**Background**

Businesses with solar roofs sell their midday surplus cheaply and buy power back in the evening. They need a free-standing battery storage cabinet, with its inverter and controls inside, that stands in a plant room and works with the site's three-phase supply. Building electricians install it. A service technician visits once or twice a year.

**Goals**

- At least 60 kWh usable at the mains terminals.
- At least 20 kW, charging and discharging, continuously at any room temperature from 5 to 35 °C.
- A weak or aged group of cells must not limit the others, so that replacements can differ in age.
- Emergency off at the front. Afterwards no more than 60 V DC may remain anywhere on the battery side.
- A faulty part of the battery can be exchanged on site. No part exchanged this way weighs more than 35 kg; a small lift is available.
- Works cost of no more than 30,000 euros, cells and inverter included, at 100 cabinets a year.

**Constraints**

- Supply: 400 V, 50 Hz, three phases with neutral and earth, behind site fuses of 40 A.
- Site cables come up through the floor: one mains cable 5 x 10 mm², 18.4 mm thick; two meter cables and one earth conductor of 16 mm², each about 7.3 mm thick.
- Room for the closed cabinet, with everything that stands out from it: 2,700 mm wide, 750 mm deep, 2,500 mm high.
- It stands with its back to a wall. Routine service is from the front.
- Total mass no more than 1,350 kg.
- Protection IP55, since plant rooms are dusty and get hosed down.
- Doors lock with a key and open at least 100°, even when the neighbouring door is shut.

## Design

**How many cells, and how they are joined**

Mass settles the chemistry. Lead-acid used to half its charge would need 120 kWh installed for 60 kWh usable. At about 35 Wh/kg that is 3,400 kg, against a limit of 1,350. Lithium iron phosphate in the common prismatic size gives 3.2 V x 280 Ah = 0.9 kWh in 5.36 kg.

The obvious circuit is one long string, about 200 cells for a 650 V inverter. It fails two goals: the weakest cell limits the string, and 650 V remains after emergency off. A common 48 V battery is safe to touch, but 20 kW at 48 V is 417 A through the whole cabinet. I choose small modules instead, each with four cells in parallel and its own isolated converter up to a 650 V bus. Each module works at its own pace. With the converters blocked, the cells leave only 3.2 V. The bus carries 24,000 / 650 = 37 A. The price is 24 converters, and about 310 A inside every module.

A module stores 3.58 kWh, of which I use 80 %, or 2.87 kWh. I estimate 2.3 kW lost at 24 kW, roughly a tenth, so 60 kWh at the terminals needs about 67 at the cells. That is 24 modules and 96 cells, 514 kg in all.

**Three bays under a 2.5 m ceiling**

A module is 190 wide and 304 high at its front. Three fit side by side at 230 in an 800 bay, and with room for bars and leads the shelves stand 400 apart. One battery bay would need eight shelves, 3,200 mm, which the ceiling forbids. Two battery bays with four shelves each fit. A third bay on the left takes the inverter and switchgear. All three frames are 800 x 600 x 2,000 at a pitch of 810, on 120 plinths.

At 100 cabinets a year we need 12 posts x 1.97 m x 100, about 2.4 km. That is too little for a set of forming rolls. Each post is therefore two laser-cut, folded parts of 1.5 steel welded into a box of 44 x 55: an outer shell, and an inner channel perforated at 25. Floor and roof frames are folded pans with perforated rails welded in. A lip on the front and rear members presses into foam. Hinges, keepers and the straps that join the bays sit in a recess outside that lip, and every hole there is filled by its screw.

**Getting a 30 kg module in and out**

The four cells stand in a folded steel tray between laminate plates of 15. Foam squeezed from 3 to 2.2 presses them with an estimated 3 kN. A steel band of 32 x 0.8 holds that: 1,500 N on each side over 25.6 mm² is 59 MPa. Swelling cells squeeze the foam harder, and band and joint must be worked out for that force too. The cell bars are aluminium, 60 x 4, laser-welded to the poles. Aluminium is lighter and cheaper than copper, and clear of the holes it carries 400 A, the module's current when its cells are nearly empty, at 1.7 A/mm², and beside a hole at up to 2.0. A bow between cells lets the bars give as the cells swell. A 500 A fuse sits between plus bar and converter and goes in after both, so the converter is dead until then.

Each shelf is folded from 2 mm galvanised steel and carries about 90 kg on four tapping screws, about 220 N each. A drawn module loads the front ones more, but even all 883 N on one screw would press the post's 1.5 wall with 107 MPa, and DC01 yields at 140 or more. Skirts under the tray run in slots of the shelf, and their claws reach under it. A module slides 185 forward to a stop without tipping, and comes free only when a lift raises it 10. One screw holds it in service.

**Heat out, dust and water kept out**

A sealed cabinet would be the simplest route to IP55. Front, sides and roof come to about 8.7 m². At 5.5 W/m²K and 10 K that sheds 480 W of the 2,300, so it loses. An air conditioner costs money and power. Filtered room air remains. Each battery bay loses about 780 W, and also takes half of the control bay's 740. So 1,150 / (1.2 x 1,005 x 10) = 0.095 m³/s, or 343 m³/h, holds the rise to 10 K. Air enters through filters in the doors, because the back stands at a wall. A backward-curved fan on each battery bay's roof, rated 500 m³/h in free air, expels it through a mat under a hood. Whether 343 remain through both mats must be read from its curve. The fan's neck stands 18.5 above the vented deck, so spray runs back out. A bought filter fan in the left door feeds the control bay. That bay has no roof fan: its air passes into the battery bays and leaves there.

The hoods are ABS formed over one simple tool, which suits 200 a year. The module heat sinks, 2,400 a year, justify an extrusion die. The controller's case and lid are printed in nylon, since 100 a year pay for no mould.

**Doors that press a two-metre seal**

Each door is a pan of 2 mm steel, 796 x 1,996 x 16, with channels welded behind it. A single latch would let the ends spring off the foam. A lift handle therefore moves a flat rod by 16, and four mushroom pins climb narrowing slots in their keepers. They draw the seal from 8.5 down to 6, a squeeze of 29 %. Hinges and keepers share the same four heights and screw pitch, so a post serves either side of a door.

The main switch stays on the mounting plate. A 6 mm square shaft reaches forward into a funnel behind the door's red knob, and a cross pin lets them meet one way only. The switch's auxiliary contact also drops the contactor and the enable wires to all converters.

**Bought parts and order of assembly**

Cells, inverter, filter, fans, handles, hinges, switchgear, rails, ducts and glands are bought. The frames are welded, coated and set on their plinths. The control plate, 3 mm galvanised, is fitted out on the bench, slung in through the open left side and then wired. The other bays are then joined over foam, and shelves and fuse rails go in. Rear panels, joining straps and roofs follow, then the modules, the doors and last the side panels.

**Check against the brief**

- Usable energy: 69 kWh at the cells, about 62 at the terminals with the estimated losses. To be tested.
- Power: 24 x 3.2 V x 310 A = 23.8 kW at the cells, about 21.5 kW out. To be tested, with the temperatures at 35 °C. Charging at 20 kW gives each cell about 59 A. That cells at 5 °C bear this isn't shown: their data sheet must allow it, or the modules need heaters.
- Uneven cells: met, one converter per four cells. Cells within one group must still match.
- Emergency off: 3.2 V remains at the cells, and 24 V on the control leads while their buffer lasts. The model has no discharge resistor for the 650 V bus. Unless inverter and converters are shown to drain it to 60 V, it needs one, and how fast the bus capacitors run down is to be tested.
- Exchange mass: met by estimate, 30 kg, of which the cells are 21.4. It needs the lift.
- Supply: met at the 20 kW asked for, which draws 29 A, or 35 A on the phase whose service socket takes its full 6 A. At 24 kW the inverter alone draws 35 A, so a loaded socket would then exceed the 40 A fuse. The controller therefore holds the charging current to 40 - 6 = 34 A, or 23.6 kW. The works sets this limit before a cabinet first charges.
- Floor cables: met, one M32 and three M20 glands.
- Size: met, against 2,700 x 750 x 2,500. 2,442 wide over the side screws, 662 deep from knob to rear panel, 2,241 high over the hoods.
- Mass: not shown yet. I estimate 1,100 to 1,250 kg, at worst only 7 % under the limit of 1,350, so all parts must be added up before release.
- IP55: to be tested.
- Doors: met, with key locks. They open 130°, but the middle one meets the left door's handle at about 110° if that door is shut.
- Front service: met for door filters, fuses and modules. Met for the roof mats too, though they need steps, the main switch off and the hood off. A mat's back lies 300 + 155 = 455 behind the frame's front, within arm's reach, and a hood that must rise about 70 to clear its mat has 2,500 - 2,241 = 259 above it.
- Cost: not costed; the parts list has yet to be priced against the 30,000 euros. Folded sheet without rolls, one repeated module, aluminium bars and bought switchgear serve it.

I accept some weak spots. Opening one shelf's fuse holder stops all twelve converters of that bay. The control bay's warm air crosses the battery bays. The incoming terminals stay live with the main switch off; their wires are orange as a warning. The terminals' levers would open by hand, so a yellow insulating cover of 2 mm lies over them and the neutral beside them, and a second one over the switch's incoming side. Both clip into the housings after wiring, and only a screwdriver frees them.

design.py (build123d, millimetres) builds the pieces and their assembly, and ends with product, the parts list, where each made piece names the folder of its shop programs. Its other words: bodies: what moves as one, the first standing still; joins: how the copies of a body hold; joints: a tree, each at 0 in the pose drawn; stops: copies that meet at the end of a range; loops: pins that close a linkage; order: each copy with the way it comes from, and how far; show: about six seconds of the product at work; carries: the load of its use; yearly: how many are made in a year; spec: the ratings, loads, sizes and flows of such a product; drives: what moves each axis; tools: tool points with their payload; harnesses: wires and cables with their ends, holds and runs, cut to length. Part 1 of 5:

FILE: design.py
"""Three-bay battery storage cabinet, 24 kW and 86 kWh: a control bay and two bays of twelve modules."""

import math
from collections import defaultdict, namedtuple
from itertools import cycle, pairwise

from build123d import *


# ---------------------------------------------------------------- bays and frame
BAY_W, BAY_D, BAY_H = 800, 600, 2000  # the frame, without plinth and hood
BAYING_GAP = 10
BAY_PITCH = BAY_W + BAYING_GAP
PLINTH_W, PLINTH_D, PLINTH_H = 786, 580, 120
PLINTH_T, PLINTH_CORNER, PLINTH_FLANGE = 3, 85, 36
TRIM_T, TRIM_LAP, TRIM_FLANGE = 2, 24, 20
TRIM_SCREW_IN = PLINTH_CORNER + TRIM_LAP / 2  # the trims come off for forks, anchors and cables
PLINTH_SOLE, ANCHOR_HOLE, ANCHOR_IN, ANCHOR_PITCH = 70, 14, 48, 440  # M12 floor anchors, clear of posts and upper flange
MID_Z, TOP_Z = PLINTH_H + BAY_H / 2, PLINTH_H + BAY_H
SHEET = 1.5  # frame sections and panels
LONG_R = 2  # inside radius of the long folds in uprights, panels and stiffeners
RELIEF = 0.5  # corner notches reach past the bend zone
POST_W, POST_D, RAIL_H = 44, 55, 38
LIP_IN = 19  # from a member's inner face to its sealing lip
FACE_Y, RECESS_Y = 12, 25  # perforated face and outer recess, behind the lip's edge
OPENING_W = BAY_W - 2 * POST_W
LIP_X = OPENING_W / 2 + LIP_IN + SHEET / 2
LIP_Z = BAY_H / 2 - RAIL_H + LIP_IN + SHEET / 2
GRID, ROW_IN, INNER_ROW_Y = 25, 11.5, 33  # cabinet frame: holes at 25
PILOT, CLEAR = 4.4, 6.5  # for tapping screws of 5.5
SMALL_PILOT = 3.9  # for tapping screws of 4.8
SQUARE_L, SQUARE_W = 10, 12
RECESS_HOLE_X = 388
CORNER_X, CORNER_Y = (BAY_W - POST_W) / 2, (RECESS_Y + POST_D) / 2
CORNER_T, CORNER_THREAD = 15, 12
FLOOR_W, FLOOR_D, FLOOR_LIP = OPENING_W - 4, BAY_D - 2 * POST_D - 4, 15
GLAND_PLATE_D, FLOOR_STRIPS, FLOOR_SEAM = FLOOR_D / 3, 3, 0.5
GLAND_PLATE_Y, FLOOR_PITCH = (GLAND_PLATE_D - FLOOR_D) / 2, (FLOOR_D - GLAND_PLATE_D) / FLOOR_STRIPS  # from the bay's middle
FLOOR_STRIP_YS = [(FLOOR_D - FLOOR_PITCH + FLOOR_SEAM) / 2 - FLOOR_PITCH * k for k in range(FLOOR_STRIPS)]
LEDGE_W, LEDGE_R, FLOOR_SCREW_X = 65, 10, 345  # the rim that a frame pan keeps round its window
FLOOR_Z = PLINTH_H + 2 * SHEET
STATIONS = (-910, -300, 300, 910)  # hinges and keepers, from mid height
STATION_SCREW = 32
STRAP_LEVELS = (-810, 0, 810)  # baying straps and the rear panels' screws
BAYING_W, BAYING_H, BAYING_T = 44, 45, 2
BAYING_GASKET_W, BAYING_GASKET_T = 24, 15
GASKET_T, GASKET_W, GASKET_EDGE, PANEL_GAP = 7, 8, 3, 5  # roofs and sides seat on metal, so far off the frame
SIDE_SETBACK, SIDE_RETURN, SIDE_H = 14, 13, BAY_H + 4
SIDE_SCREW_Y, SIDE_LEVELS, SIDE_STRIP_W, SIDE_STRIP_L = 46, (-860, 0, 860), 15, 1920
ROOF_SETBACK, ROOF_RETURN = 11.5, 20
ROOF_Z = TOP_Z + PANEL_GAP + SHEET
REAR_W, REAR_H, REAR_SEAL_W = 762, 1980, 8
GLAND_Y, MAINS_GLAND_X, SMALL_GLAND_XS = BAY_D / 2 + GLAND_PLATE_Y, -135, (-30, 5, 150)
MAINS_GLAND = dict(thread=32, length=9, flats=36, height=35, bore=18.4, nut=41, nut_t=7)  # M32 x 1.5
SMALL_GLAND = dict(thread=20, length=8, flats=25, height=27, bore=7.3, nut=26, nut_t=6)  # M20 x 1.5
GLAND_PLAY = 0.3
EARTH_X, EARTH_Y, EARTH_L, EARTH_W, EARTH_T = 270, 320, 330, 30, 5  # bar 30 x 5
SUPPORT_H, SUPPORT_T, SUPPORT_TOP, SUPPORT_SOLE, SUPPORT_TAPER = 75, 2, 18, 38, (12, 48)
SUPPORT_SPAN, SUPPORT_FLANGE, SUPPORT_SCREW = 316, 26, 16
EARTH_Z = FLOOR_Z + SUPPORT_H + EARTH_T
CLAMP_SIZES = {"Main earth clamp": (32, 26, 30, 14, 13), "Earth clamp": (22, 16, 18, 9, 8)}  # across and along the bar, over and under its top, screw
CLAMP_LAP, CLAMP_MOUTH, CLAMP_WIRE_Z = 17, 10, 8
EARTH_CLAMPS, EARTH_LUG_Y = [("Main earth clamp", -116), *(("Earth clamp", y) for y in (-50, 0, 50))], 85
EAVES_Z, MOUNT_W, MOUNT_H, MOUNT_FOOT, MOUNT_TUNNEL = TOP_Z - RAIL_H, 12.5, 4, 1.2, (4, 1.6)
TIE_MOUNTS = [(CORNER_X + x, (BAY_D + GRID) / 2) for x in (-10, 10)]  # under the frame, for the lines to the battery bays
BOND_Z, FRAME_BOND = PLINTH_H + 3 * GRID, (OPENING_W / 2 + ROW_IN, BAY_D / 2 - 3.5 * GRID)  # between the frame's holes
STUD_L, STUD_FLANGE, STUD_FLANGE_T = 16, 13, 1.5  # welded earth studs M6

# ---------------------------------------------------------------- doors (heights from mid height)
DOOR_W, DOOR_H, DOOR_D, DOOR_T = 796, 1996, 16, 2
DOOR_OUT = -DOOR_D / 2
DOOR_IN = DOOR_OUT + DOOR_T
DOOR_SWING, LEFT_OPEN, RIGHT_OPEN = 130, 122, 120
SEAL_W, SEAL_T, SEAL_R = 10, 8.5, 8  # the lip squeezes it to 6
STIFFENER_X, STIFFENER_Z, STIFFENER_W, STIFFENER_D = 342, 936, 25, 16
STIFFENER_Y = DOOR_IN + STIFFENER_D
HINGE_X, HINGE_PIN, HINGE_H, KNUCKLE_R, KNUCKLE_H = 391, 5, 50, 4.5, 20
HINGE_PLAY, LUG_FOOT_T = 0.2, 3
EYE_GAP, EYE_DROP = KNUCKLE_H + 1, 0.45  # the upper eye rides on the knuckle
HINGE_NOTCH = 3  # the notch in the door's flange begins so far before the axis, and is the stop
PIN_HEAD, PIN_HEAD_T = 8, 1.6  # the loose hinge pins hang by their heads
ARM_IN, ARM_OUT, FOOT_H, FOOT_T, CAST_R = 4, 10, 80, 4, 0.8
FOOT_X = HINGE_X - RECESS_HOLE_X
ROD_W, ROD_T, ROD_L, ROD_PLAY, SLOT_PLAY, SLOT_SPARE = 13, 6, 1876, 0.4, 0.3, 1  # the play allows for thick plate and its zinc
ROD_Y = DOOR_IN + ROD_PLAY
GUIDES = (-845, -445, -238, 238, 445, 845)
GUIDE_D, GUIDE_FLATS, GUIDE_H = 6, 8, 10
GUIDE_NECK = ROD_T + 2 * ROD_PLAY  # it seats on the door
LOCK_PIN, LOCK_HEAD, LOCK_CONE, LOCK_HEAD_T, LOCK_SPIGOT = 6, 10, 3.4, 5, 5
KEEPER_W, KEEPER_H, KEEPER_SPAN, KEEPER_D, KEEPER_T = 18, 80, 45, 16, 2
KEEPER_MOUTH, KEEPER_SLOT, KEEPER_DWELL, CONE_SUNK = 12, 6.5, 3.5, 0.4
LOCK_REACH = RECESS_Y - KEEPER_D + KEEPER_T - CONE_SUNK - ROD_Y - ROD_T
LOCK_PIN_OUTLINE = [  # radius and height above the rod
    (0, -ROD_T), (LOCK_SPIGOT / 2, -ROD_T), (LOCK_SPIGOT / 2, 0), (LOCK_PIN / 2, 0), (LOCK_PIN / 2, LOCK_REACH),
    (LOCK_HEAD / 2, LOCK_REACH + LOCK_CONE), (LOCK_HEAD / 2, LOCK_REACH + LOCK_HEAD_T - 1), (LOCK_HEAD / 2 - 1, LOCK_REACH + LOCK_HEAD_T), (0, LOCK_REACH + LOCK_HEAD_T)]
HANDLE_X, HANDLE_W, HANDLE_TOP, HANDLE_BOTTOM, HANDLE_SHOULDER_ZS = 379, 34, 69, -215, (42, -180)
HANDLE_TIP, HANDLE_SHOULDER, HANDLE_CROWN, HANDLE_FLOOR = 5, 19, 31, 8
HANDLE_CORNER, HANDLE_EDGE, HANDLE_SEAM = 12, 4, 2
HANDLE_SCREW_X, HANDLE_SCREW_ZS, HANDLE_TAP = 13, (21, -95), 7
PIVOT_Z, PIVOT_OUT = 35, 15.5
PIVOT_PIN, PIVOT_L, PIVOT_LUG_W, PIVOT_LUG_R, LEVER_HUB, LEVER_PLAY = 4, 30, 8, 7, 11, 0.4
LEVER_END, LEVER_ARCH, LEVER_SKIN, LEVER_SWING = -127, (12, 18), 20, 48  # its head ends so far from the pivot, at its flanks and its middle
GRIP_Z, UNDERCUT_L, UNDERCUT_DEEP, UNDERCUT_R = -72, 76, 15, 11  # fingers hook behind the lever from both sides
THUMB_Z, THUMB_L, THUMB_W, THUMB_DEEP = -65, 66, 14, 2.5
FINGER_L, FINGER_T, FINGER_NOSE, FINGER_SLOT = 20, 6, 10, 27.5
FINGER_X = RECESS_HOLE_X - HANDLE_X
ROD_TRAVEL = 2 * FINGER_L * math.sin(math.radians(LEVER_SWING / 2))
FINGER_STOP = PIVOT_Z - (ROD_TRAVEL + FINGER_NOSE) / 2 + 0.05  # the lower end of its slot in the door stops the lifted lever
KEY_Z, KEY_FACE, PLUG_D, PLUG_L, KEY_WELL = -156, 21, 14, 16, 18  # the lock sits in the fixed lower cap
DOOR_STUD_X, DOOR_STUD_Z, RING_T = 315, 882, 1
FILTER_Z, FILTER_CUT, FILTER_W, FILTER_RIM, FILTER_DEEP, FILTER_WALL = -600, 292, 323, 3, 27, 2.5
GRILLE_T, GRILLE_WINDOW, SLATS, SLAT_IN = 22, 273, 18, 6
FAN_THROAT, FAN_RING, FAN_BORE, FAN_NECK_Y, FAN_DEEP, FAN_HUB = 262, 224, 212, 68, 116, 80
PANEL_Z, PANEL_CUT_W, PANEL_CUT_H, PANEL_RIM, PANEL_T, PANEL_CLAMP_T = 456, 138, 108, 9, 8, 4
PANEL_BOX, PANEL_JACK, PANEL_SUPPLY = ((-48, 62), (10, 33), (-38, 12)), (8, 25), [(30, 27), (35, 27)]
FAN_BOX, FAN_LEAD_ANGLE, FAN_WALL = ((-105, -45), (60, FAN_DEEP - 4), (70, 120)), 120, 1
SWITCH_X, SWITCH_Z, SWITCH_HOLE, SWITCH_SCREWS, SWITCH_PLATE, SWITCH_PLATE_T, SHAFT = -97, 90, 37, 66, 80, 14, 6
HUB_D, HUB_L, HUB_SUNK, HUB_SOCKET = 18, 34, 20, 20
COUPLING_D, COUPLING_YS, SHAFT_PLAY = 34, (8, 20, 34), 0.7  # floor and end of its socket, and mouth of its funnel, from the door's face
SHAFT_TIP, SHAFT_POINT, DRIVER_Y, DRIVER_D, DRIVER_R = 12, 2, 17, 2.5, 9  # the shaft's cross pin stands out on one side only
CROSS_ZS, CROSS_W, CROSS_T = (350, -400), 30, 2
RATING_X, RATING_Z, RATING_W, RATING_H, RATING_T = 281, -893, 100, 60, 1

# ---------------------------------------------------------------- roof fans (heights from the roof)
HOOD_W, HOOD_TOP, HOOD_T, HOOD_DRAFT, HOOD_CORNER, HOOD_EDGE = 400, 114, 3, 3, 15, 6
FACET_Z, FACET_LOW, FACET_HIGH, FACET_DEEP = 64, 270, 322, 10
NECK_W, NECK_H, INLET_D = 290, 46, 130
NECK_TOP = NECK_H + 20  # it stands through the deck, so that spray runs back out of the vents
ROOF_MAT_T, ROOF_MAT_H = 10, 70  # round the neck; the hood squeezes it onto the deck, and all air passes it
DECK_D, DECK_OPENING, DECK_FLANGE, DECK_FLANGE_L = 390, NECK_W + 0.2, 30, 300
VENT_L, VENT_W, VENT_PITCH, VENTS, VENT_AT = 32, 9, 14, 19, 172
HOOD_SCREW_Y, HOOD_SCREW_Z = 120, 21
BRIDGE_SPAN, BRIDGE_L, BRIDGE_W, BRIDGE_H, BRIDGE_T = 216, 276, 70, 72, 2
BRIDGE_SCREWS = [(x, y) for x in (-124, 124) for y in (-20, 20)]
GROMMET_Y, GROMMET_HOLE, GROMMET_D, GROMMET_BARB, GROMMET_BORE, GROMMET_LIP = -120, 10, 13, 11.5, 6, 2
IMPELLER_D, IMPELLER_LOW, IMPELLER_HIGH, MOTOR_D, MOTOR_SCREWS, SPINDLE = 190, 5, 52, 72, 41, 10

# ---------------------------------------------------------------- battery bays
SHELF_ZS = (294, 694, 1094, 1494)
SHELF_T, SHELF_FRONT, SHELF_LIP, SHELF_SIDE, SHELF_SCREW_Z, ARM_Y = 2, 147, 26, 60, -24, 20
SHELF_BACK, SHELF_RETURN, SHELF_RETURN_L, SHELF_UPSTAND = 480, 20, 600, 55
RACK_W, JOGGLE_YS = OPENING_W - 4, (48, 60)  # shelves and distribution plates pass freely; only their springy arms are set out to the uprights
TONGUE_L, TONGUE_W, TONGUE_PLAY = 16, 9, 1  # two tongues of each tray enter wide slots in the shelf's upstand
TRUNK_Y, TRUNK_PITCH, TIE_Z, TAB_TIE_Z, TIE_SLOT = 76, 16, -34, -50, (3, 8)  # each shelf's leads are tied to the arms above
MODULE_XS, MODULE_Y, MODULE_DROP = (-230, 0, 230), 72, 88
ROW_Y, ROW_LOW, ROW_HIGH, ROW_T, ROW_SCREW_ZS = 130, 1855, 2080, 2, (1870, 2070)

# A module: y from the cover's face, z from its lower edge
COVER_W, COVER_H, COVER_D, COVER_T = 190, 304, 52, 1.5
COVER_TOP, COVER_BOTTOM = 12, 25  # the lower flange stops on the heat sink, so the upper one stays 6 short of the lugs
SOCKET_X, SIGNAL_X, WINDOW_IN, WINDOW_DEEP = 84, -83, 20, 8
SENSE_Z, LAMP_Z, DATA_ZS, ENABLE_ZS, POWER_Z = 272, 148, (75, 93), (37, 50), 51
POWER_W, POWER_H, POWER_OUT, POWER_WAY = 15, 27.4, 4, 5.08
BOOT_W, BOOT_H, BOOT_OUT, LEAD_OUT = 11, 20, 20, 14  # the power plug's cable housing
HEADER_W, HEADER_H, LEG_D, LEG_L, LEG_HOLE = 8.6, 12, 1.2, 2.8, 1.4  # the power plug's header
POWER_PINS = {pin: (3 - pin) * POWER_WAY for pin in (1, 3, 5)}  # every other way is left empty, for creepage
PEG_PITCH, DATA_PEGS, CAN_PEGS, ETHERNET_PEGS = 11.43, (-5.1, 3.2), (-1.8, 3.5), (3.7, 3.2)  # RJ45 sockets: height over their middle, hole
JACK_W, JACK_H, DATA_JACK_H = 16.3, 16, 13.5
OUTLET_X, OUTLET_H = (0, 47), 20  # the board's warm air leaves here
BOARD_W, BOARD_LOW, BOARD_HIGH, BOARD_T, BOARD_Y = 184, 4, 296, 1.6, 23
BOARD_SCREWS = [(36, 194), (72, 32)]  # between fins: one amid the bridges; the other earths the case and backs the power plug
PAD_X, PAD_W, PAD_T = 6, 146, 1  # a laminate that is cured in a press, and bonds the board to the sink all over
BOSS_W, BOSS_H = 8, PAD_T  # so the screws don't bend the board
SINK_Y = BOARD_Y + BOARD_T + BOSS_H
SINK_LOW, SINK_HIGH, SINK_BACK, SINK_BASE, SINK_WALL, FIN_T, FIN_PITCH, FINS = 0, 292, 66, 6, 7, 2, 12, 14
SINK_REBATE = 5  # on both sides of the pad, behind the sockets' legs and pegs
TRAY_T, TRAY_Y, TRAY_TOP, TRAY_LIP = 2, 72, 290, 14
TRAY_W = COVER_W - 2 * COVER_T
SINK_W, WALL_W = TRAY_W - 2 * TRAY_T, TRAY_W - 4 * TRAY_T
CASE_SCREW_Y, TAB_ZS, TAB_H = 44, (130, 272), 28
WING_X, WING_W, WING_L, WING_DROP, WING_SLOT = 105, 24, 36, 21, 14.5  # it stops on the shelf's lip, and is screwed to it
WING_Y, WING_Z = SHELF_FRONT - MODULE_Y - TRAY_T, MODULE_DROP - SHELF_LIP / 2
HOIST_EAR, HOIST_HOLE, HOIST_Z = 24, 12, 316
CELL_W, CELL_T, CELL_H, POLE_PITCH, POLE_D, POLE_H, CELLS = 173.9, 71.7, 204.6, 123, 16, 2.6, 4  # prismatic 280 Ah
CELL_CORNER, CELL_EDGE, END_T = 3, 1, 15
FOAM_T, FOAM_W, FOAM_FLAP = 3, 180, 68  # before, between, behind and under the cells
CELL_GAP = 2.2  # squeezed so, the five leaves press with 3 kN, and take up 2 of tolerance and 4 of swelling
TRAY_FLOOR, CELL_PITCH = MODULE_DROP + TRAY_T, CELL_T + CELL_GAP
CELL_Z, STACK_Y = TRAY_FLOOR + FOAM_T, TRAY_Y + TRAY_T + END_T
LEAF_YS = [STACK_Y + CELL_GAP / 2 + CELL_PITCH * k for k in range(CELLS + 1)]
CELL_YS = [y + CELL_PITCH / 2 for y in LEAF_YS[:-1]]
TRAY_BACK = STACK_Y + CELLS * CELL_PITCH + CELL_GAP + END_T + TRAY_T
SKIRT_Y, SKIRT_L, SKIRT_H, PULL_OUT = TRAY_BACK - 120, 100, 9, 185  # two skirts run in slots of the shelf, whose front ends stop the drawn module
CLAW_L, CLAW_W, RELEASE_LIFT = 30, 9, SKIRT_H + 1  # their claws keep it from tipping; it comes free only once a lift has raised it so far
GUIDE_PLAY, KEYHOLE_PLAY, FUNNEL_L = 0.75, 5, 25  # the claws go in through keyholes, which narrow to the slots
SET_DOWN = 5  # the lift sets it down so far behind the stop
BAND_W, BAND_T, BAND_Z, SADDLE_L = 32, 0.8, 234, 14
BAR_X, BAR_W, BAR_T, BAR_R, BAR_END, BAR_BOW, WELD_HOLE = 54, 60, 4, 6, 20, 19, 10
BAR_Z = CELL_Z + CELL_H + POLE_H
FUSE_W, FUSE_L, FUSE_CONTACT, FUSE_PROUD, FUSE_THREAD = 40, 50, 26, 2, 12  # square-body fuse with flush ends, behind the plus lug
LUG_W, LUG_T, LUG_TOP = 70, 4, 344
LUG_LOW, LUG_LEG = 98, (17, 45)  # the leg runs down the board as a bus bar beside the transistors
LUG_SHOULDER, LUG_GUSSET = 8, 14  # above and below the head's lower edge: the leg keeps its section into the head
MINUS_X, PLUS_X = -48, 38
LUG_PITCH, LUG_HOLE_ZS = 22, (320, 335)  # the outer holes are for the bars of other cell fits
BOLT_Z, BOLT_HOLE = 324, 9
LUG_SCREW_L, FUSE_SCREW_L, EARTH_SCREW_L, BOARD_SCREW_L = 25, 16, 10, 10
WASHERS = {4: (9, 1), 6: (14, 1.2), 8: (18, 2)}  # conical, by thread: across and thick
PROBE_X = -18  # the temperature probe's lead runs between the minus bar and the vents
GUARD_W, GUARD_H, GUARD_LAP, GUARD_WALL = 12, 32, 3, 1.5

# ---------------------------------------------------------------- control bay
PLATE_W, PLATE_H, PLATE_T, PLATE_FLANGE, EAR_W, EAR_H, EAR_ZS = 700, 1900, 3, 25, 30, 40, (-900, 0, 900)
PLATE_Y = BAY_D - POST_D - PLATE_T
PLATE_FOOT_W, SLING_HOLE = 50, 16
DIN_W, DIN_H, DIN_TROUGH, DIN_T, DIN_SLOT_L, DIN_SLOT_W = 35, 7.5, 27, 1, 15, 5.3  # IEC 60715 top-hat rail
DIN_RECESS, DIN_MOUTH, DIN_GAP, DIN_HOOK = 35.2, 32, 1.2, 5.5  # foot for that rail
CATCH_L, CATCH_T, CATCH_BARB, FOOT_SPAN = 50, 2, 16, 44  # its sprung catch
RELEASE_W, RELEASE_OUT, RELEASE_SLOT = 12, 10, (7, 3)  # a screwdriver in this tab, below the case, draws the catch open
DUCT_WALL, DUCT_ROOT, DUCT_SLOT, DUCT_PITCH, DUCT_SKIRT = 1.5, 12, 12, 20, 7
DUCT_FIXING = (14, 5.5)  # slots along the floor take the screws
RAIL_LENGTHS = {"Short rail": 205, "Middle rail": 525, "Long rail": 590, "Bay rail": 700}
DUCT_SIZES = {  # length, width, depth
    "Riser duct": (1820, 95, 80), "Side duct": (575, 60, 80), "Head duct": (686, 75, 80), "Narrow duct": (530, 50, 80),
    "Wide duct": (590, 75, 80), "Stub duct": (200, 75, 80), "Upper bay duct": (696, 55, 60), "Lower bay duct": (676, 45, 60),
    "Door duct": (640, 30, 60)}
FIELD_X = -247.5  # rails and ducts begin at the riser
PLATE_DUCTS = [  # kind, middle x, middle z, upright
    ("Riser duct", -295.5, 1085, True), ("Side duct", 313, 1707.5, True), ("Head duct", 0, 2033, False),
    *[(kind, FIELD_X + DUCT_SIZES[kind][0] / 2, z, False) for kind, z in (
        ("Narrow duct", 1770), ("Narrow duct", 1586), ("Wide duct", 1382), ("Stub duct", 1051), ("Wide duct", 762), ("Wide duct", 481))]]
ROW_DUCTS = [("Upper bay duct", 0, 2052, False), ("Lower bay duct", 10, 1882, False)]
LINE_WAY, LINE_BLOCKS = 20.5, {"Line terminals": 6, "Neutral terminals": 2, "Grid terminals": 3, "Grid neutral terminal": 1, "Main earth terminals": 2}
DEVICES = {  # width, height, depth from the rail, height of the nose, depth of the shoulders, poles
    "Power supply": (62, 125, 120, 105, 105, 1), "Buffer module": (32, 110, 92, 80, 75, 1), "Controller case": (62, 110, 62, 110, 62, 1),
    "Network switch": (34, 110, 82, 100, 76, 1), "Signal terminals": (36, 58, 42, 26, 33, 6), "Earth terminals": (15.6, 58, 42, 26, 33, 3),
    "Residual breaker": (71.2, 85, 68, 45, 44, 4), "Triple breaker": (53.4, 85, 68, 45, 44, 3), "Single breaker": (17.8, 85, 68, 45, 44, 1),
    "Supply terminals": (80, 67, 46, 30, 38, 10), "Bay fuse holder": (54, 98, 68, 45, 48, 2), "Service socket": (50, 75, 60, 45, 44, 1),
    "Bus terminals": (64, 94, 52, 36, 44, 4), "Line breaker": (62, 148, 100, 90, 75, 3), "Main switch": (85, 150, 130, 90, 95, 4),
    "Contactor": (70, 116, 95, 70, 70, 4), **{kind: (LINE_WAY * ways, 110, 62, 44, 52, ways) for kind, ways in LINE_BLOCKS.items()},
    "Bay terminals": (72, 50, 42, 26, 33, 8), "Shelf fuse holder": (35.6, 81, 56, 45, 40, 2),
    "Shelf terminals": (42, 50, 42, 26, 33, 6), "Fan terminals": (24, 50, 42, 26, 33, 4), "Thermostat": (72, 72, 34, 60, 28, 1),
    "Field terminals": (114, 58, 42, 26, 33, 19), "Enable relays": (40, 104, 62, 56, 48, 2), "End clamp": (8, 46, 34, 24, 22, 1)}
WAYS = {"Power supply": 3, "Buffer module": 2, "Network switch": 2, "Service socket": 3, "Thermostat": 2, "Enable relays": 4}  # terminals of a one-piece housing
JACK, SWITCH_JACKS = (11.9, 8.5), (-36, -18, 0, 18, 36)  # RJ45 mouth
RELAY_W, RELAY_H, RELAY_D = 13, 29, 24  # a plug-in relay over its socket
EJECTOR_W, EJECTOR_T, EJECTOR_TAIL, EJECTOR_RISE = 10, 3, 58, 6  # the lever that holds it in
MARKER_H, MARKER_T = 9, 1.5
DEVICE_GAP, JUMPER_H, JUMPER_OUT = 0.2, 5, 3
SHROUD_T, SHROUD_LAP, SHROUD_PEG, SHROUD_PEG_L = 2, 8, 7, 4  # covers over what stays live with the main switch off; the pegs fill the switch's screw wells
LEVER_TERMINALS, TERMINAL_LEVER_T = ("Bus terminals", "Grid terminals", "Grid neutral terminal", "Main earth terminals"), 7
REAR_MOUTH, CONTACT_MOUTH = 16, -10  # a second row of mouths lies so far behind the first: twin terminals, an auxiliary contact
SECOND_ROWS = {  # top or bottom, ways, size, place
    "Contactor": (1, 3, 10, REAR_MOUTH), "Signal terminals": (1, 6, 3.6, REAR_MOUTH), "Field terminals": (1, 19, 3.6, REAR_MOUTH),
    "Enable relays": (1, 4, 6, REAR_MOUTH), "Shelf fuse holder": (-1, 2, 3.6, CONTACT_MOUTH)}
PLATE_RAILS = [  # kind, middle x, middle z, rows of devices as (left end, names)
    (kind, FIELD_X + RAIL_LENGTHS[kind] / 2, z, rows) for kind, z, rows in (
        ("Middle rail", 1887, [(-235, ["Power supply", "Buffer module", "Controller case", "Network switch", *["Signal terminals"] * 2, "Earth terminals", "End clamp"])]),
        ("Middle rail", 1681, [(-241, ["Residual breaker", *["Single breaker"] * 3, "Supply terminals", "End clamp"]), (160.5, ["Bay fuse holder"]), (220.5, ["Bay fuse holder"])]),
        ("Middle rail", 1494, [(-242, [*["Triple breaker"] * 2, *["Single breaker"] * 2]), (-92, ["Service socket"]), (195, ["Bus terminals", "End clamp"])]),
        ("Short rail", MID_Z + SWITCH_Z, [(-242, ["Line breaker"]), (SWITCH_X - DEVICES["Main switch"][0] / 2 - DEVICE_GAP - DEVICES["End clamp"][0], ["End clamp", "Main switch", "End clamp"])]),
        ("Short rail", 906, [(-133, ["Contactor"])]),
        ("Long rail", 622, [(-238, ["Line terminals", "Neutral terminals", "End clamp"])]),
        ("Long rail", 360, [(-239.5, ["Grid terminals", "Grid neutral terminal", "Main earth terminals", "Earth terminals", "Field terminals", "Enable relays", "End clamp"])]))]
ROW_RAIL = ("Bay rail", 0, 1968, [
    (-332, ["Bay terminals"]), *[(-252 + 107 * k, ["Shelf fuse holder", "Shelf terminals", "Earth terminals"]) for k in range(4)],
    (224, ["End clamp", "Fan terminals", "Thermostat"])])
ROW_RAIL_SCREWS = (-340, 187.5)
UNITS = {  # middle x, middle z, width, height, depth
    "Control unit": (-5, 1168, 50, 240, 225), "Inverter": (114, 1130, 144, 362, 270), "Line filter": (273, 1113, 136, 350, 270)}
UNIT_TAB, UNIT_TAB_T = 24, 3
CASE_WALL, CASE_BOARD_Y, CASE_SCREW_Z, CASE_BOSS = 2, 44, 47, 7  # the controller's inside
SENSOR_W, SENSOR_D, SENSOR_H, SENSOR_Z = 21, 36, 116, 2020

LEFT, RIGHT, FRONT, BACK, DOWN, UP = (-1, 0, 0), (1, 0, 0), (0, -1, 0), (0, 1, 0), (0, 0, -1), (0, 0, 1)
CUT = Mode.SUBTRACT


# ================================================================ features
def level(z):
    """Sketch plane in x and y; it extrudes upward."""
    return Plane.XY.offset(z)


def facing(y):
    """Sketch plane in x and z; it extrudes toward the front."""
    return Plane.XZ.offset(-y)


def flank(x):
    """Sketch plane in y and z; it extrudes to the right."""
    return Plane.YZ.offset(x)


def span(size, middle=0):
    return middle - size / 2, middle + size / 2


def row(count, pitch, middle=0):
    return [middle + pitch * (k - (count - 1) / 2) for k in range(count)]


def grid(us, vs):
    return [(u, v) for u in us for v in vs]


def flat(size, t):
    """What is left of an outside size between two bends and their reliefs."""
    return size - 4 * t - 2 * RELIEF


def block(xs, ys, zs, mode=Mode.ADD):
    with Locations(tuple(sum(pair) / 2 for pair in (xs, ys, zs))):
        Box(*(abs(b - a) for a, b in (xs, ys, zs)), mode=mode)


def rounds(plane, points, d, depth, mode=Mode.ADD):
    with BuildSketch(plane) as circles:
        with Locations(*points):
            Circle(d / 2)
    extrude(circles.sketch, depth, dir=plane.z_dir, mode=mode)


def holes(plane, points, d, depth):
    rounds(plane, points, d, depth, CUT)


def pads(plane, points, w, h, depth, r=0, mode=Mode.ADD):
    with BuildSketch(plane) as outlines:
        with Locations(*points):
            RectangleRounded(w, h, r) if r else Rectangle(w, h)
    extrude(outlines.sketch, depth, dir=plane.z_dir, mode=mode)


def windows(plane, points, w, h, depth, r=0):
    pads(plane, points, w, h, depth, r, CUT)


def slots(plane, points, length, width, depth, turn=0):
    with BuildSketch(plane) as outlines:
        with Locations(*points):
            SlotOverall(length, width, rotation=turn)
    extrude(outlines.sketch, depth, dir=plane.z_dir, mode=CUT)


def prism(plane, points, depth, mode=Mode.ADD):
    with BuildSketch(plane) as outline:
        Polygon(*points, align=None)
    extrude(outline.sketch, depth, dir=plane.z_dir, mode=mode)


def folded(plane, points, t, length, r=None):
    """Sheet along a middle line, bent at inside radius r (one thickness if left out), half its length to each side of the plane."""
    with BuildSketch(plane.offset(-length / 2)) as section:
        with BuildLine():
            FilletPolyline(*points, radius=(r or t) + t / 2)
        trace(line_width=t)
    extrude(section.sketch, length, dir=plane.z_dir)


def channel(width, back, tip, t):
    """Middle line of a U of that outside width, from the outside of its back to the tips of its legs."""
    u, v = (width - t) / 2, back + math.copysign(t / 2, tip - back)
    return [(-u, tip), (-u, v), (u, v), (u, tip)]


def swapped(points):
    return [(v, u) for u, v in points]


def turned(points):
    """An outline of (radius, z), revolved about z."""
    with BuildSketch(Plane.XZ) as outline:
        Polygon(*points, align=None)
    revolve(outline.sketch, Axis.Z)


def hexagon(plane, flats, depth, mode=Mode.ADD):
    with BuildSketch(plane) as outline:
        RegularPolygon(flats / 2, 6, major_radius=False)
    extrude(outline.sketch, depth, dir=plane.z_dir, mode=mode)


def ring(plane, w, h, wide, depth, r):
    pads(plane, CENTRE, w, h, depth, r)
    windows(plane, CENTRE, w - 2 * wide, h - 2 * wide, depth, 2)


CENTRE = [(0, 0)]


# ================================================================ frame, plinth and panels
# Each member is a box of two braked parts: an outer shell with the sealing lip, and a perforated part inside the sealed room.
UPRIGHT_L, LIP_FLAT = BAY_H - 2 * CORNER_T, RECESS_Y - LONG_R
STATION_SCREWS = [z + s for z in STATIONS for s in span(2 * STATION_SCREW)]
FLOOR_SCREWS = grid(span(2 * FLOOR_SCREW_X), [0])


def shell_section(width):
    """Middle line of sealing lip and recess, as far as the outer wall."""
    h, lip = SHEET / 2, width - LIP_IN - SHEET / 2
    return [(lip, 0), (lip, RECESS_Y + h), (h, RECESS_Y + h)]


def channel_section(width, tip):
    """Middle line of perforated face, inner wall and back, from the shell's lip to that far from its outside."""
    h = SHEET / 2
    return [(width - LIP_IN, FACE_Y + h), (width - h, FACE_Y + h), (width - h, POST_D - h), (tip, POST_D - h)]


def lip_notches():
    """The pans' lips lie in these."""
    for end in (-1, 1):
        block((0, POST_W), (0, LIP_FLAT), (end * (LIP_Z - SHEET / 2), end * BAY_H / 2), CUT)


def upright_with(fixings):
    """Its recess lies outside the seal, and has only the holes that screws fill."""
    with BuildPart() as upright:
        folded(level(0), [*shell_section(POST_W), (SHEET / 2, POST_D - SHEET)], SHEET, UPRIGHT_L, LONG_R)
        lip_notches()
        holes(facing(RECESS_Y), grid([BAY_W / 2 - RECESS_HOLE_X], fixings), PILOT, -SHEET)
        holes(flank(0), grid([SIDE_SCREW_Y], SIDE_LEVELS), PILOT, SHEET)  # for a side panel, or under the baying gasket
    return upright.part


def make_upright():
    return upright_with([*STATION_SCREWS, *STRAP_LEVELS])


def make_end_upright():
    return upright_with(STATION_SCREWS)


def make_rear_upright():
    return upright_with(STRAP_LEVELS)


def make_upright_channel():
    rows = (BAY_H - 2 * RAIL_H) // GRID
    with BuildPart() as inner:
        folded(level(0), channel_section(POST_W, 0), SHEET, UPRIGHT_L, LONG_R)
        lip_notches()
        holes(facing(FACE_Y), grid([POST_W - ROW_IN], row(rows + 1, GRID)), PILOT, -SHEET)
        windows(flank(POST_W), grid([INNER_ROW_Y], row(rows, GRID)), SQUARE_W, SQUARE_L, -SHEET)
        holes(flank(POST_W), grid([INNER_ROW_Y], row(20, 4 * GRID)), PILOT, -SHEET)
        windows(facing(POST_D), grid([POST_W - ROW_IN - 2], row(rows, GRID)), SQUARE_W, SQUARE_L, SHEET)
        holes(facing(POST_D), grid([POST_W - ROW_IN], EAR_ZS), PILOT, SHEET)
    return inner.part


def make_floor_pan():
    """One blank is the shell of all four rails, and keeps the frame square. No cable enters a battery bay, so its pan is shut."""
    front = swapped(shell_section(RAIL_H))
    with BuildPart() as pan:
        folded(flank(0), [*((y - BAY_D / 2, z) for y, z in front), *((BAY_D / 2 - y, z) for y, z in reversed(front))], SHEET, OPENING_W)
        folded(facing(0), channel(BAY_W, 0, RAIL_H - SHEET, SHEET), SHEET, BAY_D - 2 * POST_D)
        pads(level(RAIL_H - LIP_IN), grid([0], span(BAY_D - LIP_FLAT)), 2 * LIP_X + SHEET, LIP_FLAT, -SHEET)  # the lips run on to the uprights' lips
    return pan.part


def make_frame_pan():
    with BuildPart() as pan:
        add(make_floor_pan())
        windows(level(0), CENTRE, BAY_W - 2 * LEDGE_W, BAY_D - 2 * LEDGE_W, SHEET, LEDGE_R)
        holes(level(0), grid(span(2 * FLOOR_SCREW_X), [GLAND_PLATE_Y, *FLOOR_STRIP_YS]), PILOT, SHEET)
    return pan.part


def make_width_rail():
    places = row(OPENING_W // GRID, GRID)
    with BuildPart() as rail:
        folded(flank(0), swapped(channel_section(RAIL_H, SHEET)), SHEET, OPENING_W)
        holes(facing(FACE_Y), grid(places, [RAIL_H - ROW_IN]), PILOT, -SHEET)
        windows(level(RAIL_H), grid(places, [INNER_ROW_Y]), SQUARE_L, SQUARE_W, -SHEET)
        windows(facing(POST_D), grid(places, [RAIL_H - ROW_IN - 2]), SQUARE_L, SQUARE_W, SHEET)
    return rail.part


def make_depth_rail():
    h, length = SHEET / 2, BAY_D - 2 * POST_D
    places = row(length // GRID, GRID)
    with BuildPart() as rail:
        folded(facing(0), [(0, RAIL_H - h), (POST_W - h, RAIL_H - h), (POST_W - h, SHEET)], SHEET, length)
        holes(level(RAIL_H), grid([POST_W - ROW_IN], places), PILOT, -SHEET)
        windows(flank(POST_W), grid(places, [RAIL_H - ROW_IN - 2]), SQUARE_L, SQUARE_W, -SHEET)
    return rail.part


def make_corner_piece(proud=0):
    with BuildPart() as corner:
        pads(level(-proud), CENTRE, POST_W, POST_D - RECESS_Y, CORNER_T + proud)
        holes(level(-proud), CENTRE, CORNER_THREAD, CORNER_T + proud)  # M12 for plinth, roof or lifting eye
    return corner.part


def make_roof_corner():
    return make_corner_piece(PANEL_GAP)


TRIM_SCREWS = grid(span(PLINTH_W - 2 * TRIM_SCREW_IN), [0])
PLINTH_BOLTS = grid([PLINTH_W / 2 - CORNER_X], span(BAY_D - 2 * CORNER_Y))


def make_plinth_side():
    face, (_, *section) = PLINTH_CORNER + TRIM_LAP, swapped(channel(PLINTH_H, 0, PLINTH_FLANGE, PLINTH_T))
    with BuildPart() as side:
        folded(facing(0), [(PLINTH_SOLE, section[0][1]), *section], PLINTH_T, flat(PLINTH_D, PLINTH_T))
        folded(level(0), swapped(channel(PLINTH_D, 0, face, PLINTH_T)), PLINTH_T, flat(PLINTH_H, PLINTH_T))
        for y in span(PLINTH_D - PLINTH_T):  # the corner faces have the full height
            block((2 * PLINTH_T + RELIEF, face), span(PLINTH_T, y), span(PLINTH_H))
        holes(level(-PLINTH_H / 2), PLINTH_BOLTS, ANCHOR_HOLE, PLINTH_H)  # the lower ones pass the key
        slots(level(-PLINTH_H / 2), grid([ANCHOR_IN], span(ANCHOR_PITCH)), ANCHOR_HOLE + 6, ANCHOR_HOLE, PLINTH_T, 90)
        holes(facing(PLINTH_D / 2), [(TRIM_SCREW_IN, 0)], 6, PLINTH_D)  # M6
    return side.part


def make_plinth_trim():
    length, height = PLINTH_W - 2 * PLINTH_CORNER, PLINTH_H - 2
    with BuildPart() as trim:  # its flat ends lie on the corner faces
        folded(flank(0), swapped(channel(height, 0, TRIM_FLANGE, TRIM_T)), TRIM_T, length - 2 * (TRIM_LAP + TRIM_T))
        pads(facing(0), CENTRE, length, flat(height, TRIM_T), -TRIM_T)
        pads(facing(0), grid(span(length - TRIM_LAP), [0]), TRIM_LAP, height, -TRIM_T)
        slots(facing(0), TRIM_SCREWS, CLEAR + 2, CLEAR, -TRIM_T)
    return trim.part


ROOF_BOLTS = grid(span(2 * CORNER_X), span(BAY_D - 2 * CORNER_Y))
SIDE_SCREWS = grid(span(BAY_D - 2 * SIDE_SCREW_Y), SIDE_LEVELS)
REAR_SCREWS = grid(span(2 * RECESS_HOLE_X), STRAP_LEVELS)
EARTH_FEET, EARTH_SEATS = span(SUPPORT_SPAN + 2 * SUPPORT_SCREW), span(SUPPORT_SPAN - 2 * SUPPORT_SCREW)
GASKET_D = BAY_D - 2 * (RECESS_Y + GASKET_EDGE)


def floor_plate(depth):
    """With a lip along both long edges."""
    folded(flank(0), channel(depth, 0, FLOOR_LIP, SHEET), SHEET, FLOOR_W)
    holes(level(0), FLOOR_SCREWS, CLEAR, SHEET)


def make_gland_plate():
    with BuildPart() as floor:
        floor_plate(GLAND_PLATE_D)
        holes(level(0), [(MAINS_GLAND_X, 0)], MAINS_GLAND["thread"] + GLAND_PLAY, SHEET)  # gland hole M32
        holes(level(0), grid(SMALL_GLAND_XS, [0]), SMALL_GLAND["thread"] + GLAND_PLAY, SHEET)  # gland holes M20
        holes(level(0), [(EARTH_X, EARTH_Y + EARTH_FEET[0] - GLAND_Y)], PILOT, SHEET)
    return floor.part


def make_floor_strip():
    with BuildPart() as floor:
        floor_plate(FLOOR_PITCH - FLOOR_SEAM)
    return floor.part


def make_rear_floor_strip():
    with BuildPart() as floor:
        add(make_floor_strip())
        holes(level(0), [(EARTH_X, EARTH_Y + EARTH_FEET[1] - BAY_D / 2 - FLOOR_STRIP_YS[0])], PILOT, SHEET)
    return floor.part


def make_roof():
    with BuildPart() as roof:
        folded(flank(0), channel(BAY_D - 2 * ROOF_SETBACK, 0, -ROOF_RETURN, SHEET), SHEET, DOOR_W)
        holes(level(0), ROOF_BOLTS, CORNER_THREAD + 1, -SHEET)
    return roof.part


def make_fan_roof():
    with BuildPart() as roof:
        add(make_roof())
        for x in row(9, VENT_PITCH):  # finger guard under the impeller
            slots(level(0), [(x, 0)], round(2 * math.sqrt((INLET_D / 2) ** 2 - x * x)), VENT_W + 1, -SHEET, 90)
        holes(level(0), BRIDGE_SCREWS, PILOT, -SHEET)
        holes(level(0), [(0, GROMMET_Y)], GROMMET_HOLE, -SHEET)
    return roof.part


def make_roof_gasket():
    with BuildPart() as gasket:  # it runs inside the bolts
        ring(level(-SHEET), OPENING_W, BAY_D - 2 * (POST_D - GASKET_EDGE - GASKET_W), GASKET_W, -GASKET_T, SEAL_R)
    return gasket.part


def make_side_panel():
    with BuildPart() as panel:  # its short flanges reach over and under the frame
        folded(level(0), swapped(channel(BAY_D - 2 * SIDE_SETBACK, 0, SIDE_RETURN, SHEET)), SHEET, flat(SIDE_H, LONG_R), LONG_R)
        folded(facing(0), swapped(channel(SIDE_H, 0, SIDE_RETURN, SHEET)), SHEET, FLOOR_D, LONG_R)
        holes(flank(0), SIDE_SCREWS, CLEAR, SHEET)
    return panel.part


def make_side_strip():
    with BuildPart() as strip:  # it stiffens the panel's edge and seats it on the upright
        pads(flank(0), CENTRE, SIDE_STRIP_W, SIDE_STRIP_L, PANEL_GAP)
        holes(flank(0), grid([0], SIDE_LEVELS), CLEAR, PANEL_GAP)
    return strip.part


def make_side_gasket():
    with BuildPart() as gasket:
        ring(flank(0), GASKET_D, BAY_H - 2 * GASKET_EDGE, GASKET_W, GASKET_T, SEAL_R)
    return gasket.part


def make_baying_gasket():
    with BuildPart() as gasket:
        ring(flank(-BAYING_GAP / 2), GASKET_D, BAY_H - 2 * GASKET_EDGE, BAYING_GASKET_W, BAYING_GASKET_T, 2)
    return gasket.part


def make_baying_strap():
    with BuildPart() as strap:
        pads(facing(0), CENTRE, BAYING_W, BAYING_H, BAYING_T, 3)
        holes(facing(0), grid(span(BAY_PITCH - 2 * RECESS_HOLE_X), [0]), 6, BAYING_T)
    return strap.part


def make_rear_panel():
    flange = RECESS_Y - SHEET / 2
    with BuildPart() as panel:  # a pan whose long sides are screwed into the recess
        folded(level(0), [(-DOOR_W / 2, flange), *channel(REAR_W, DOOR_IN - SHEET, flange, SHEET), (DOOR_W / 2, flange)], SHEET, flat(REAR_H, LONG_R), LONG_R)
        folded(flank(0), swapped(channel(REAR_H, DOOR_IN - SHEET, DOOR_D / 2, SHEET)), SHEET, flat(REAR_W, LONG_R), LONG_R)
        holes(facing(RECESS_Y), REAR_SCREWS, CLEAR, SHEET)
    return panel.part


def make_rear_seal():
    with BuildPart() as seal:
        ring(facing(DOOR_IN), REAR_W - 2 * (SHEET + LONG_R), 2 * LIP_Z + REAR_SEAL_W, REAR_SEAL_W, -SEAL_T, 3)
    return seal.part


# ================================================================ doors, hinges and locks
PANEL_SCREWS = grid(span(PANEL_CUT_W + PANEL_RIM), span(PANEL_CUT_H + PANEL_RIM))
HANDLE_SCREWS = grid(span(2 * HANDLE_SCREW_X), HANDLE_SCREW_ZS)
KNOB_SCREWS = grid(span(SWITCH_SCREWS), span(SWITCH_SCREWS))


def make_middle_door():
    """Hinged on the left. Its notches meet the hinge arms at the end of its swing."""
    straight = (DOOR_OUT + 2 * DOOR_T + RELIEF, DOOR_D / 2)
    with BuildPart() as door:
        folded(level(0), channel(DOOR_W, DOOR_OUT, DOOR_D / 2, DOOR_T), DOOR_T, flat(DOOR_H, DOOR_T))
        folded(flank(0), swapped(channel(DOOR_H, DOOR_OUT, DOOR_D / 2, DOOR_T)), DOOR_T, flat(DOOR_W, DOOR_T))
        for x in span(DOOR_W - DOOR_T):  # the long flanges close the corners
            block(span(DOOR_T, x), straight, span(DOOR_H))
        windows(flank(-DOOR_W / 2), grid([DOOR_D / 2 - HINGE_NOTCH], STATIONS), DOOR_D, KNUCKLE_H + 2, DOOR_T)
        windows(facing(DOOR_IN), [(0, FILTER_Z)], FILTER_CUT, FILTER_CUT, DOOR_T)  # filter cut-out 292
        windows(facing(DOOR_IN), [(RECESS_HOLE_X, FINGER_STOP + FINGER_SLOT / 2)], FINGER_T + 1, FINGER_SLOT, DOOR_T, 0.5)
        holes(facing(DOOR_IN), [(HANDLE_X - HANDLE_SCREW_X, PIVOT_Z + z) for z in HANDLE_SCREW_ZS], 4.5, DOOR_T)
        holes(facing(DOOR_IN), grid([RECESS_HOLE_X], GUIDES), 4, DOOR_T)  # clinch studs, flush under the coat
        holes(facing(DOOR_IN), grid([-DOOR_STUD_X], span(2 * DOOR_STUD_Z)), 6, DOOR_T)
    return door.part


def make_right_door():
    with BuildPart() as door:
        add(make_middle_door())
        mirror(about=Plane.YZ, mode=Mode.REPLACE)
    return door.part


def make_left_door():
    with BuildPart() as door:
        add(make_middle_door())
        windows(facing(DOOR_IN), [(0, PANEL_Z)], PANEL_CUT_W, PANEL_CUT_H, DOOR_T, 1)
        holes(facing(DOOR_IN), [(SWITCH_X, SWITCH_Z)], SWITCH_HOLE, DOOR_T)
        holes(facing(DOOR_IN), [(x, PANEL_Z + z) for x, z in PANEL_SCREWS] + [(SWITCH_X + x, SWITCH_Z + z) for x, z in KNOB_SCREWS], 4.5, DOOR_T)
    return door.part


def make_door_seal():
    with BuildPart() as seal:
        ring(facing(DOOR_IN), 2 * LIP_X + SEAL_W, 2 * LIP_Z + SEAL_W, SEAL_W, -SEAL_T, SEAL_R)
    return seal.part


def stiffener(length):
    """A perforated channel along z, its legs on y = 0."""
    places = row(2 * int(length / 2 / GRID - 0.3) + 1, GRID)
    fourth = [z for z in places if z % (4 * GRID) == GRID]
    with BuildPart() as bar:
        folded(level(0), channel(STIFFENER_W, STIFFENER_D, 0, SHEET), SHEET, length, LONG_R)
        holes(facing(STIFFENER_D), grid([0], places), PILOT, SHEET)
        windows(facing(STIFFENER_D), grid([0], fourth), 7, SQUARE_L, SHEET)
        holes(flank(-STIFFENER_W / 2), grid([6], fourth), 7, STIFFENER_W)
    return bar.part


def make_door_stile():
    return stiffener(2 * STIFFENER_Z - STIFFENER_W)


def make_door_rail():
    return stiffener(2 * STIFFENER_X - STIFFENER_W - 1)


def make_cross_rail():
    with BuildPart() as rail:
        pads(facing(0), CENTRE, 2 * STIFFENER_X + 20, CROSS_W, -CROSS_T, 2)
        holes(facing(0), grid(span(2 * STIFFENER_X), [0]), CLEAR, -CROSS_T)
        holes(facing(0), grid(duct_screws("Door duct"), [0]), SMALL_PILOT, -CROSS_T)
    return rail.part


def make_hinge_arm():
    """About the pin. The slanted flank stops the door's notch at the end of its swing."""
    stop = math.radians(180 - DOOR_SWING)
    heel = (-HINGE_NOTCH * math.sin(stop), HINGE_NOTCH * math.cos(stop))
    knee = heel[1] + (ARM_IN - heel[0]) * math.tan(stop)
    with BuildPart() as arm:
        prism(level(-KNUCKLE_H / 2), [heel, (3, -3), (ARM_OUT, 5), (ARM_OUT, RECESS_Y), (ARM_IN, RECESS_Y), (ARM_IN, knee)], KNUCKLE_H)
        rounds(level(-KNUCKLE_H / 2), CENTRE, 2 * KNUCKLE_R, KNUCKLE_H)
        pads(facing(RECESS_Y), [(FOOT_X, 0)], 2 * (ARM_OUT - FOOT_X), FOOT_H, FOOT_T, 3)
        root = arm.edges().filter_by_position(Axis.Y, *span(0.1, RECESS_Y - FOOT_T))
        fillet(root.sort_by_distance((ARM_OUT, RECESS_Y, 0)).filter_by(lambda edge: edge.length <= KNUCKLE_H)[:3], CAST_R)
        holes(level(-KNUCKLE_H / 2), CENTRE, HINGE_PIN + HINGE_PLAY, KNUCKLE_H)
        holes(facing(RECESS_Y), grid([FOOT_X], span(2 * STATION_SCREW)), CLEAR, FOOT_T)
    return arm.part


def make_hinge_lug():
    with BuildPart() as lug:
        with BuildSketch(level(-HINGE_H / 2)) as section:
            Circle(KNUCKLE_R)
            with Locations((-HINGE_NOTCH, DOOR_IN)):
                Rectangle(HINGE_NOTCH + KNUCKLE_R, -DOOR_IN, align=Align.MIN)
                Rectangle(HINGE_NOTCH + ARM_OUT, LUG_FOOT_T, align=Align.MIN)
            for x in (-HINGE_NOTCH, KNUCKLE_R):
                fillet(section.vertices().sort_by_distance((x, DOOR_IN + LUG_FOOT_T))[0], CAST_R)
        extrude(amount=HINGE_H)
        windows(facing(DOOR_IN), CENTRE, 2 * (KNUCKLE_R + 2 * CAST_R), EYE_GAP, DOOR_IN - KNUCKLE_R, CAST_R)
        holes(level(-HINGE_H / 2), CENTRE, HINGE_PIN + HINGE_PLAY, HINGE_H)
    return lug.part

def make_lock_rod():
    """As it stands locked; it drops to open."""
    lift = ROD_TRAVEL / 2
    with BuildPart() as rod:
        pads(facing(0), [(0, lift)], ROD_W, ROD_L, -ROD_T, 2)
        slots(facing(0), [(0, z + lift) for z in GUIDES], ROD_TRAVEL + GUIDE_D + 2 * SLOT_SPARE, GUIDE_D + 2 * SLOT_PLAY, -ROD_T, 90)
        windows(facing(0), [(0, PIVOT_Z + lift)], FINGER_T + 1, FINGER_NOSE + ROD_PLAY, -ROD_T)
        holes(facing(0), [(0, z + lift) for z in STATIONS], LOCK_SPIGOT, -ROD_T)
    return rod.part


def make_lock_pin():
    with BuildPart() as pin:  # its cone climbs the keeper's narrowing slot, and draws the door onto the seal from 3 away
        turned(LOCK_PIN_OUTLINE)
    return pin.part


def make_guide_nut():
    with BuildPart() as nut:
        rounds(level(0), CENTRE, GUIDE_D, GUIDE_NECK)
        hexagon(level(GUIDE_NECK), GUIDE_FLATS, GUIDE_H - GUIDE_NECK)
        holes(level(0), CENTRE, 4, GUIDE_H)  # M4
    return nut.part


def make_keeper():
    foot, lift = -KEEPER_T / 2, ROD_TRAVEL / 2
    with BuildPart() as keeper:
        folded(flank(0), swapped([(-KEEPER_H / 2, foot), *channel(KEEPER_SPAN, -KEEPER_D, foot, KEEPER_T), (KEEPER_H / 2, foot)]), KEEPER_T, KEEPER_W)
        slots(facing(-KEEPER_D), CENTRE, ROD_TRAVEL + KEEPER_SLOT + 4 * SLOT_SPARE, KEEPER_SLOT, -KEEPER_T, 90)
        holes(facing(-KEEPER_D), [(0, -lift)], KEEPER_MOUTH, -KEEPER_T)
        prism(facing(-KEEPER_D), [*grid(span(KEEPER_MOUTH), [-lift]), *grid(span(-KEEPER_SLOT), [lift - KEEPER_DWELL])], -KEEPER_T, CUT)
        holes(facing(0), grid([0], span(2 * STATION_SCREW)), CLEAR, KEEPER_T)
    return keeper.part


def handle_form():
    """The bowed body that caps and lever share: the door's face is y = 0, the pivot z = 0."""
    top, low = grid([-HANDLE_SHOULDER], HANDLE_SHOULDER_ZS)
    with BuildPart() as form:
        with BuildSketch(flank(-HANDLE_W / 2)):
            with BuildLine():
                Polyline(low, (-HANDLE_TIP, HANDLE_BOTTOM - 1), (0, HANDLE_BOTTOM - 1), (0, HANDLE_TOP + 1), (-HANDLE_TIP, HANDLE_TOP + 1), top)
                ThreePointArc(top, (-HANDLE_CROWN, sum(HANDLE_SHOULDER_ZS) / 2), low)
            make_face()
        extrude(amount=HANDLE_W, dir=RIGHT)
        fillet(form.edges().filter_by(GeomType.CIRCLE), HANDLE_EDGE)
        with BuildSketch(facing(0)):
            with BuildLine():
                left, right = grid(span(HANDLE_W + 0.2), [low[1]])
                FilletPolyline(left, (left[0], HANDLE_TOP), (right[0], HANDLE_TOP), right, radius=HANDLE_CORNER)
                Spline(right, (0, HANDLE_BOTTOM), left, tangents=[(0, -1), (0, 1)])
            make_face()
        extrude(amount=HANDLE_CROWN + 1, dir=FRONT, mode=Mode.INTERSECT)
    return form.part


def lever_head(gap, behind):
    """A barrel about the pivot, in front of that y: it gives the arched seam, under which the lever's head turns."""
    side, middle = (radius + gap for radius in LEVER_ARCH)
    with BuildPart() as head:
        with BuildSketch(facing(-PIVOT_OUT)):
            with BuildLine():
                left, right = grid(span(HANDLE_W + 1), [-side])
                Polyline(left, (left[0], 0), (right[0], 0), right)
                ThreePointArc(right, (0, -middle), left)
            make_face()
        revolve(axis=Axis((0, -PIVOT_OUT, 0), RIGHT))
        split(bisect_by=facing(behind))
    return head.part
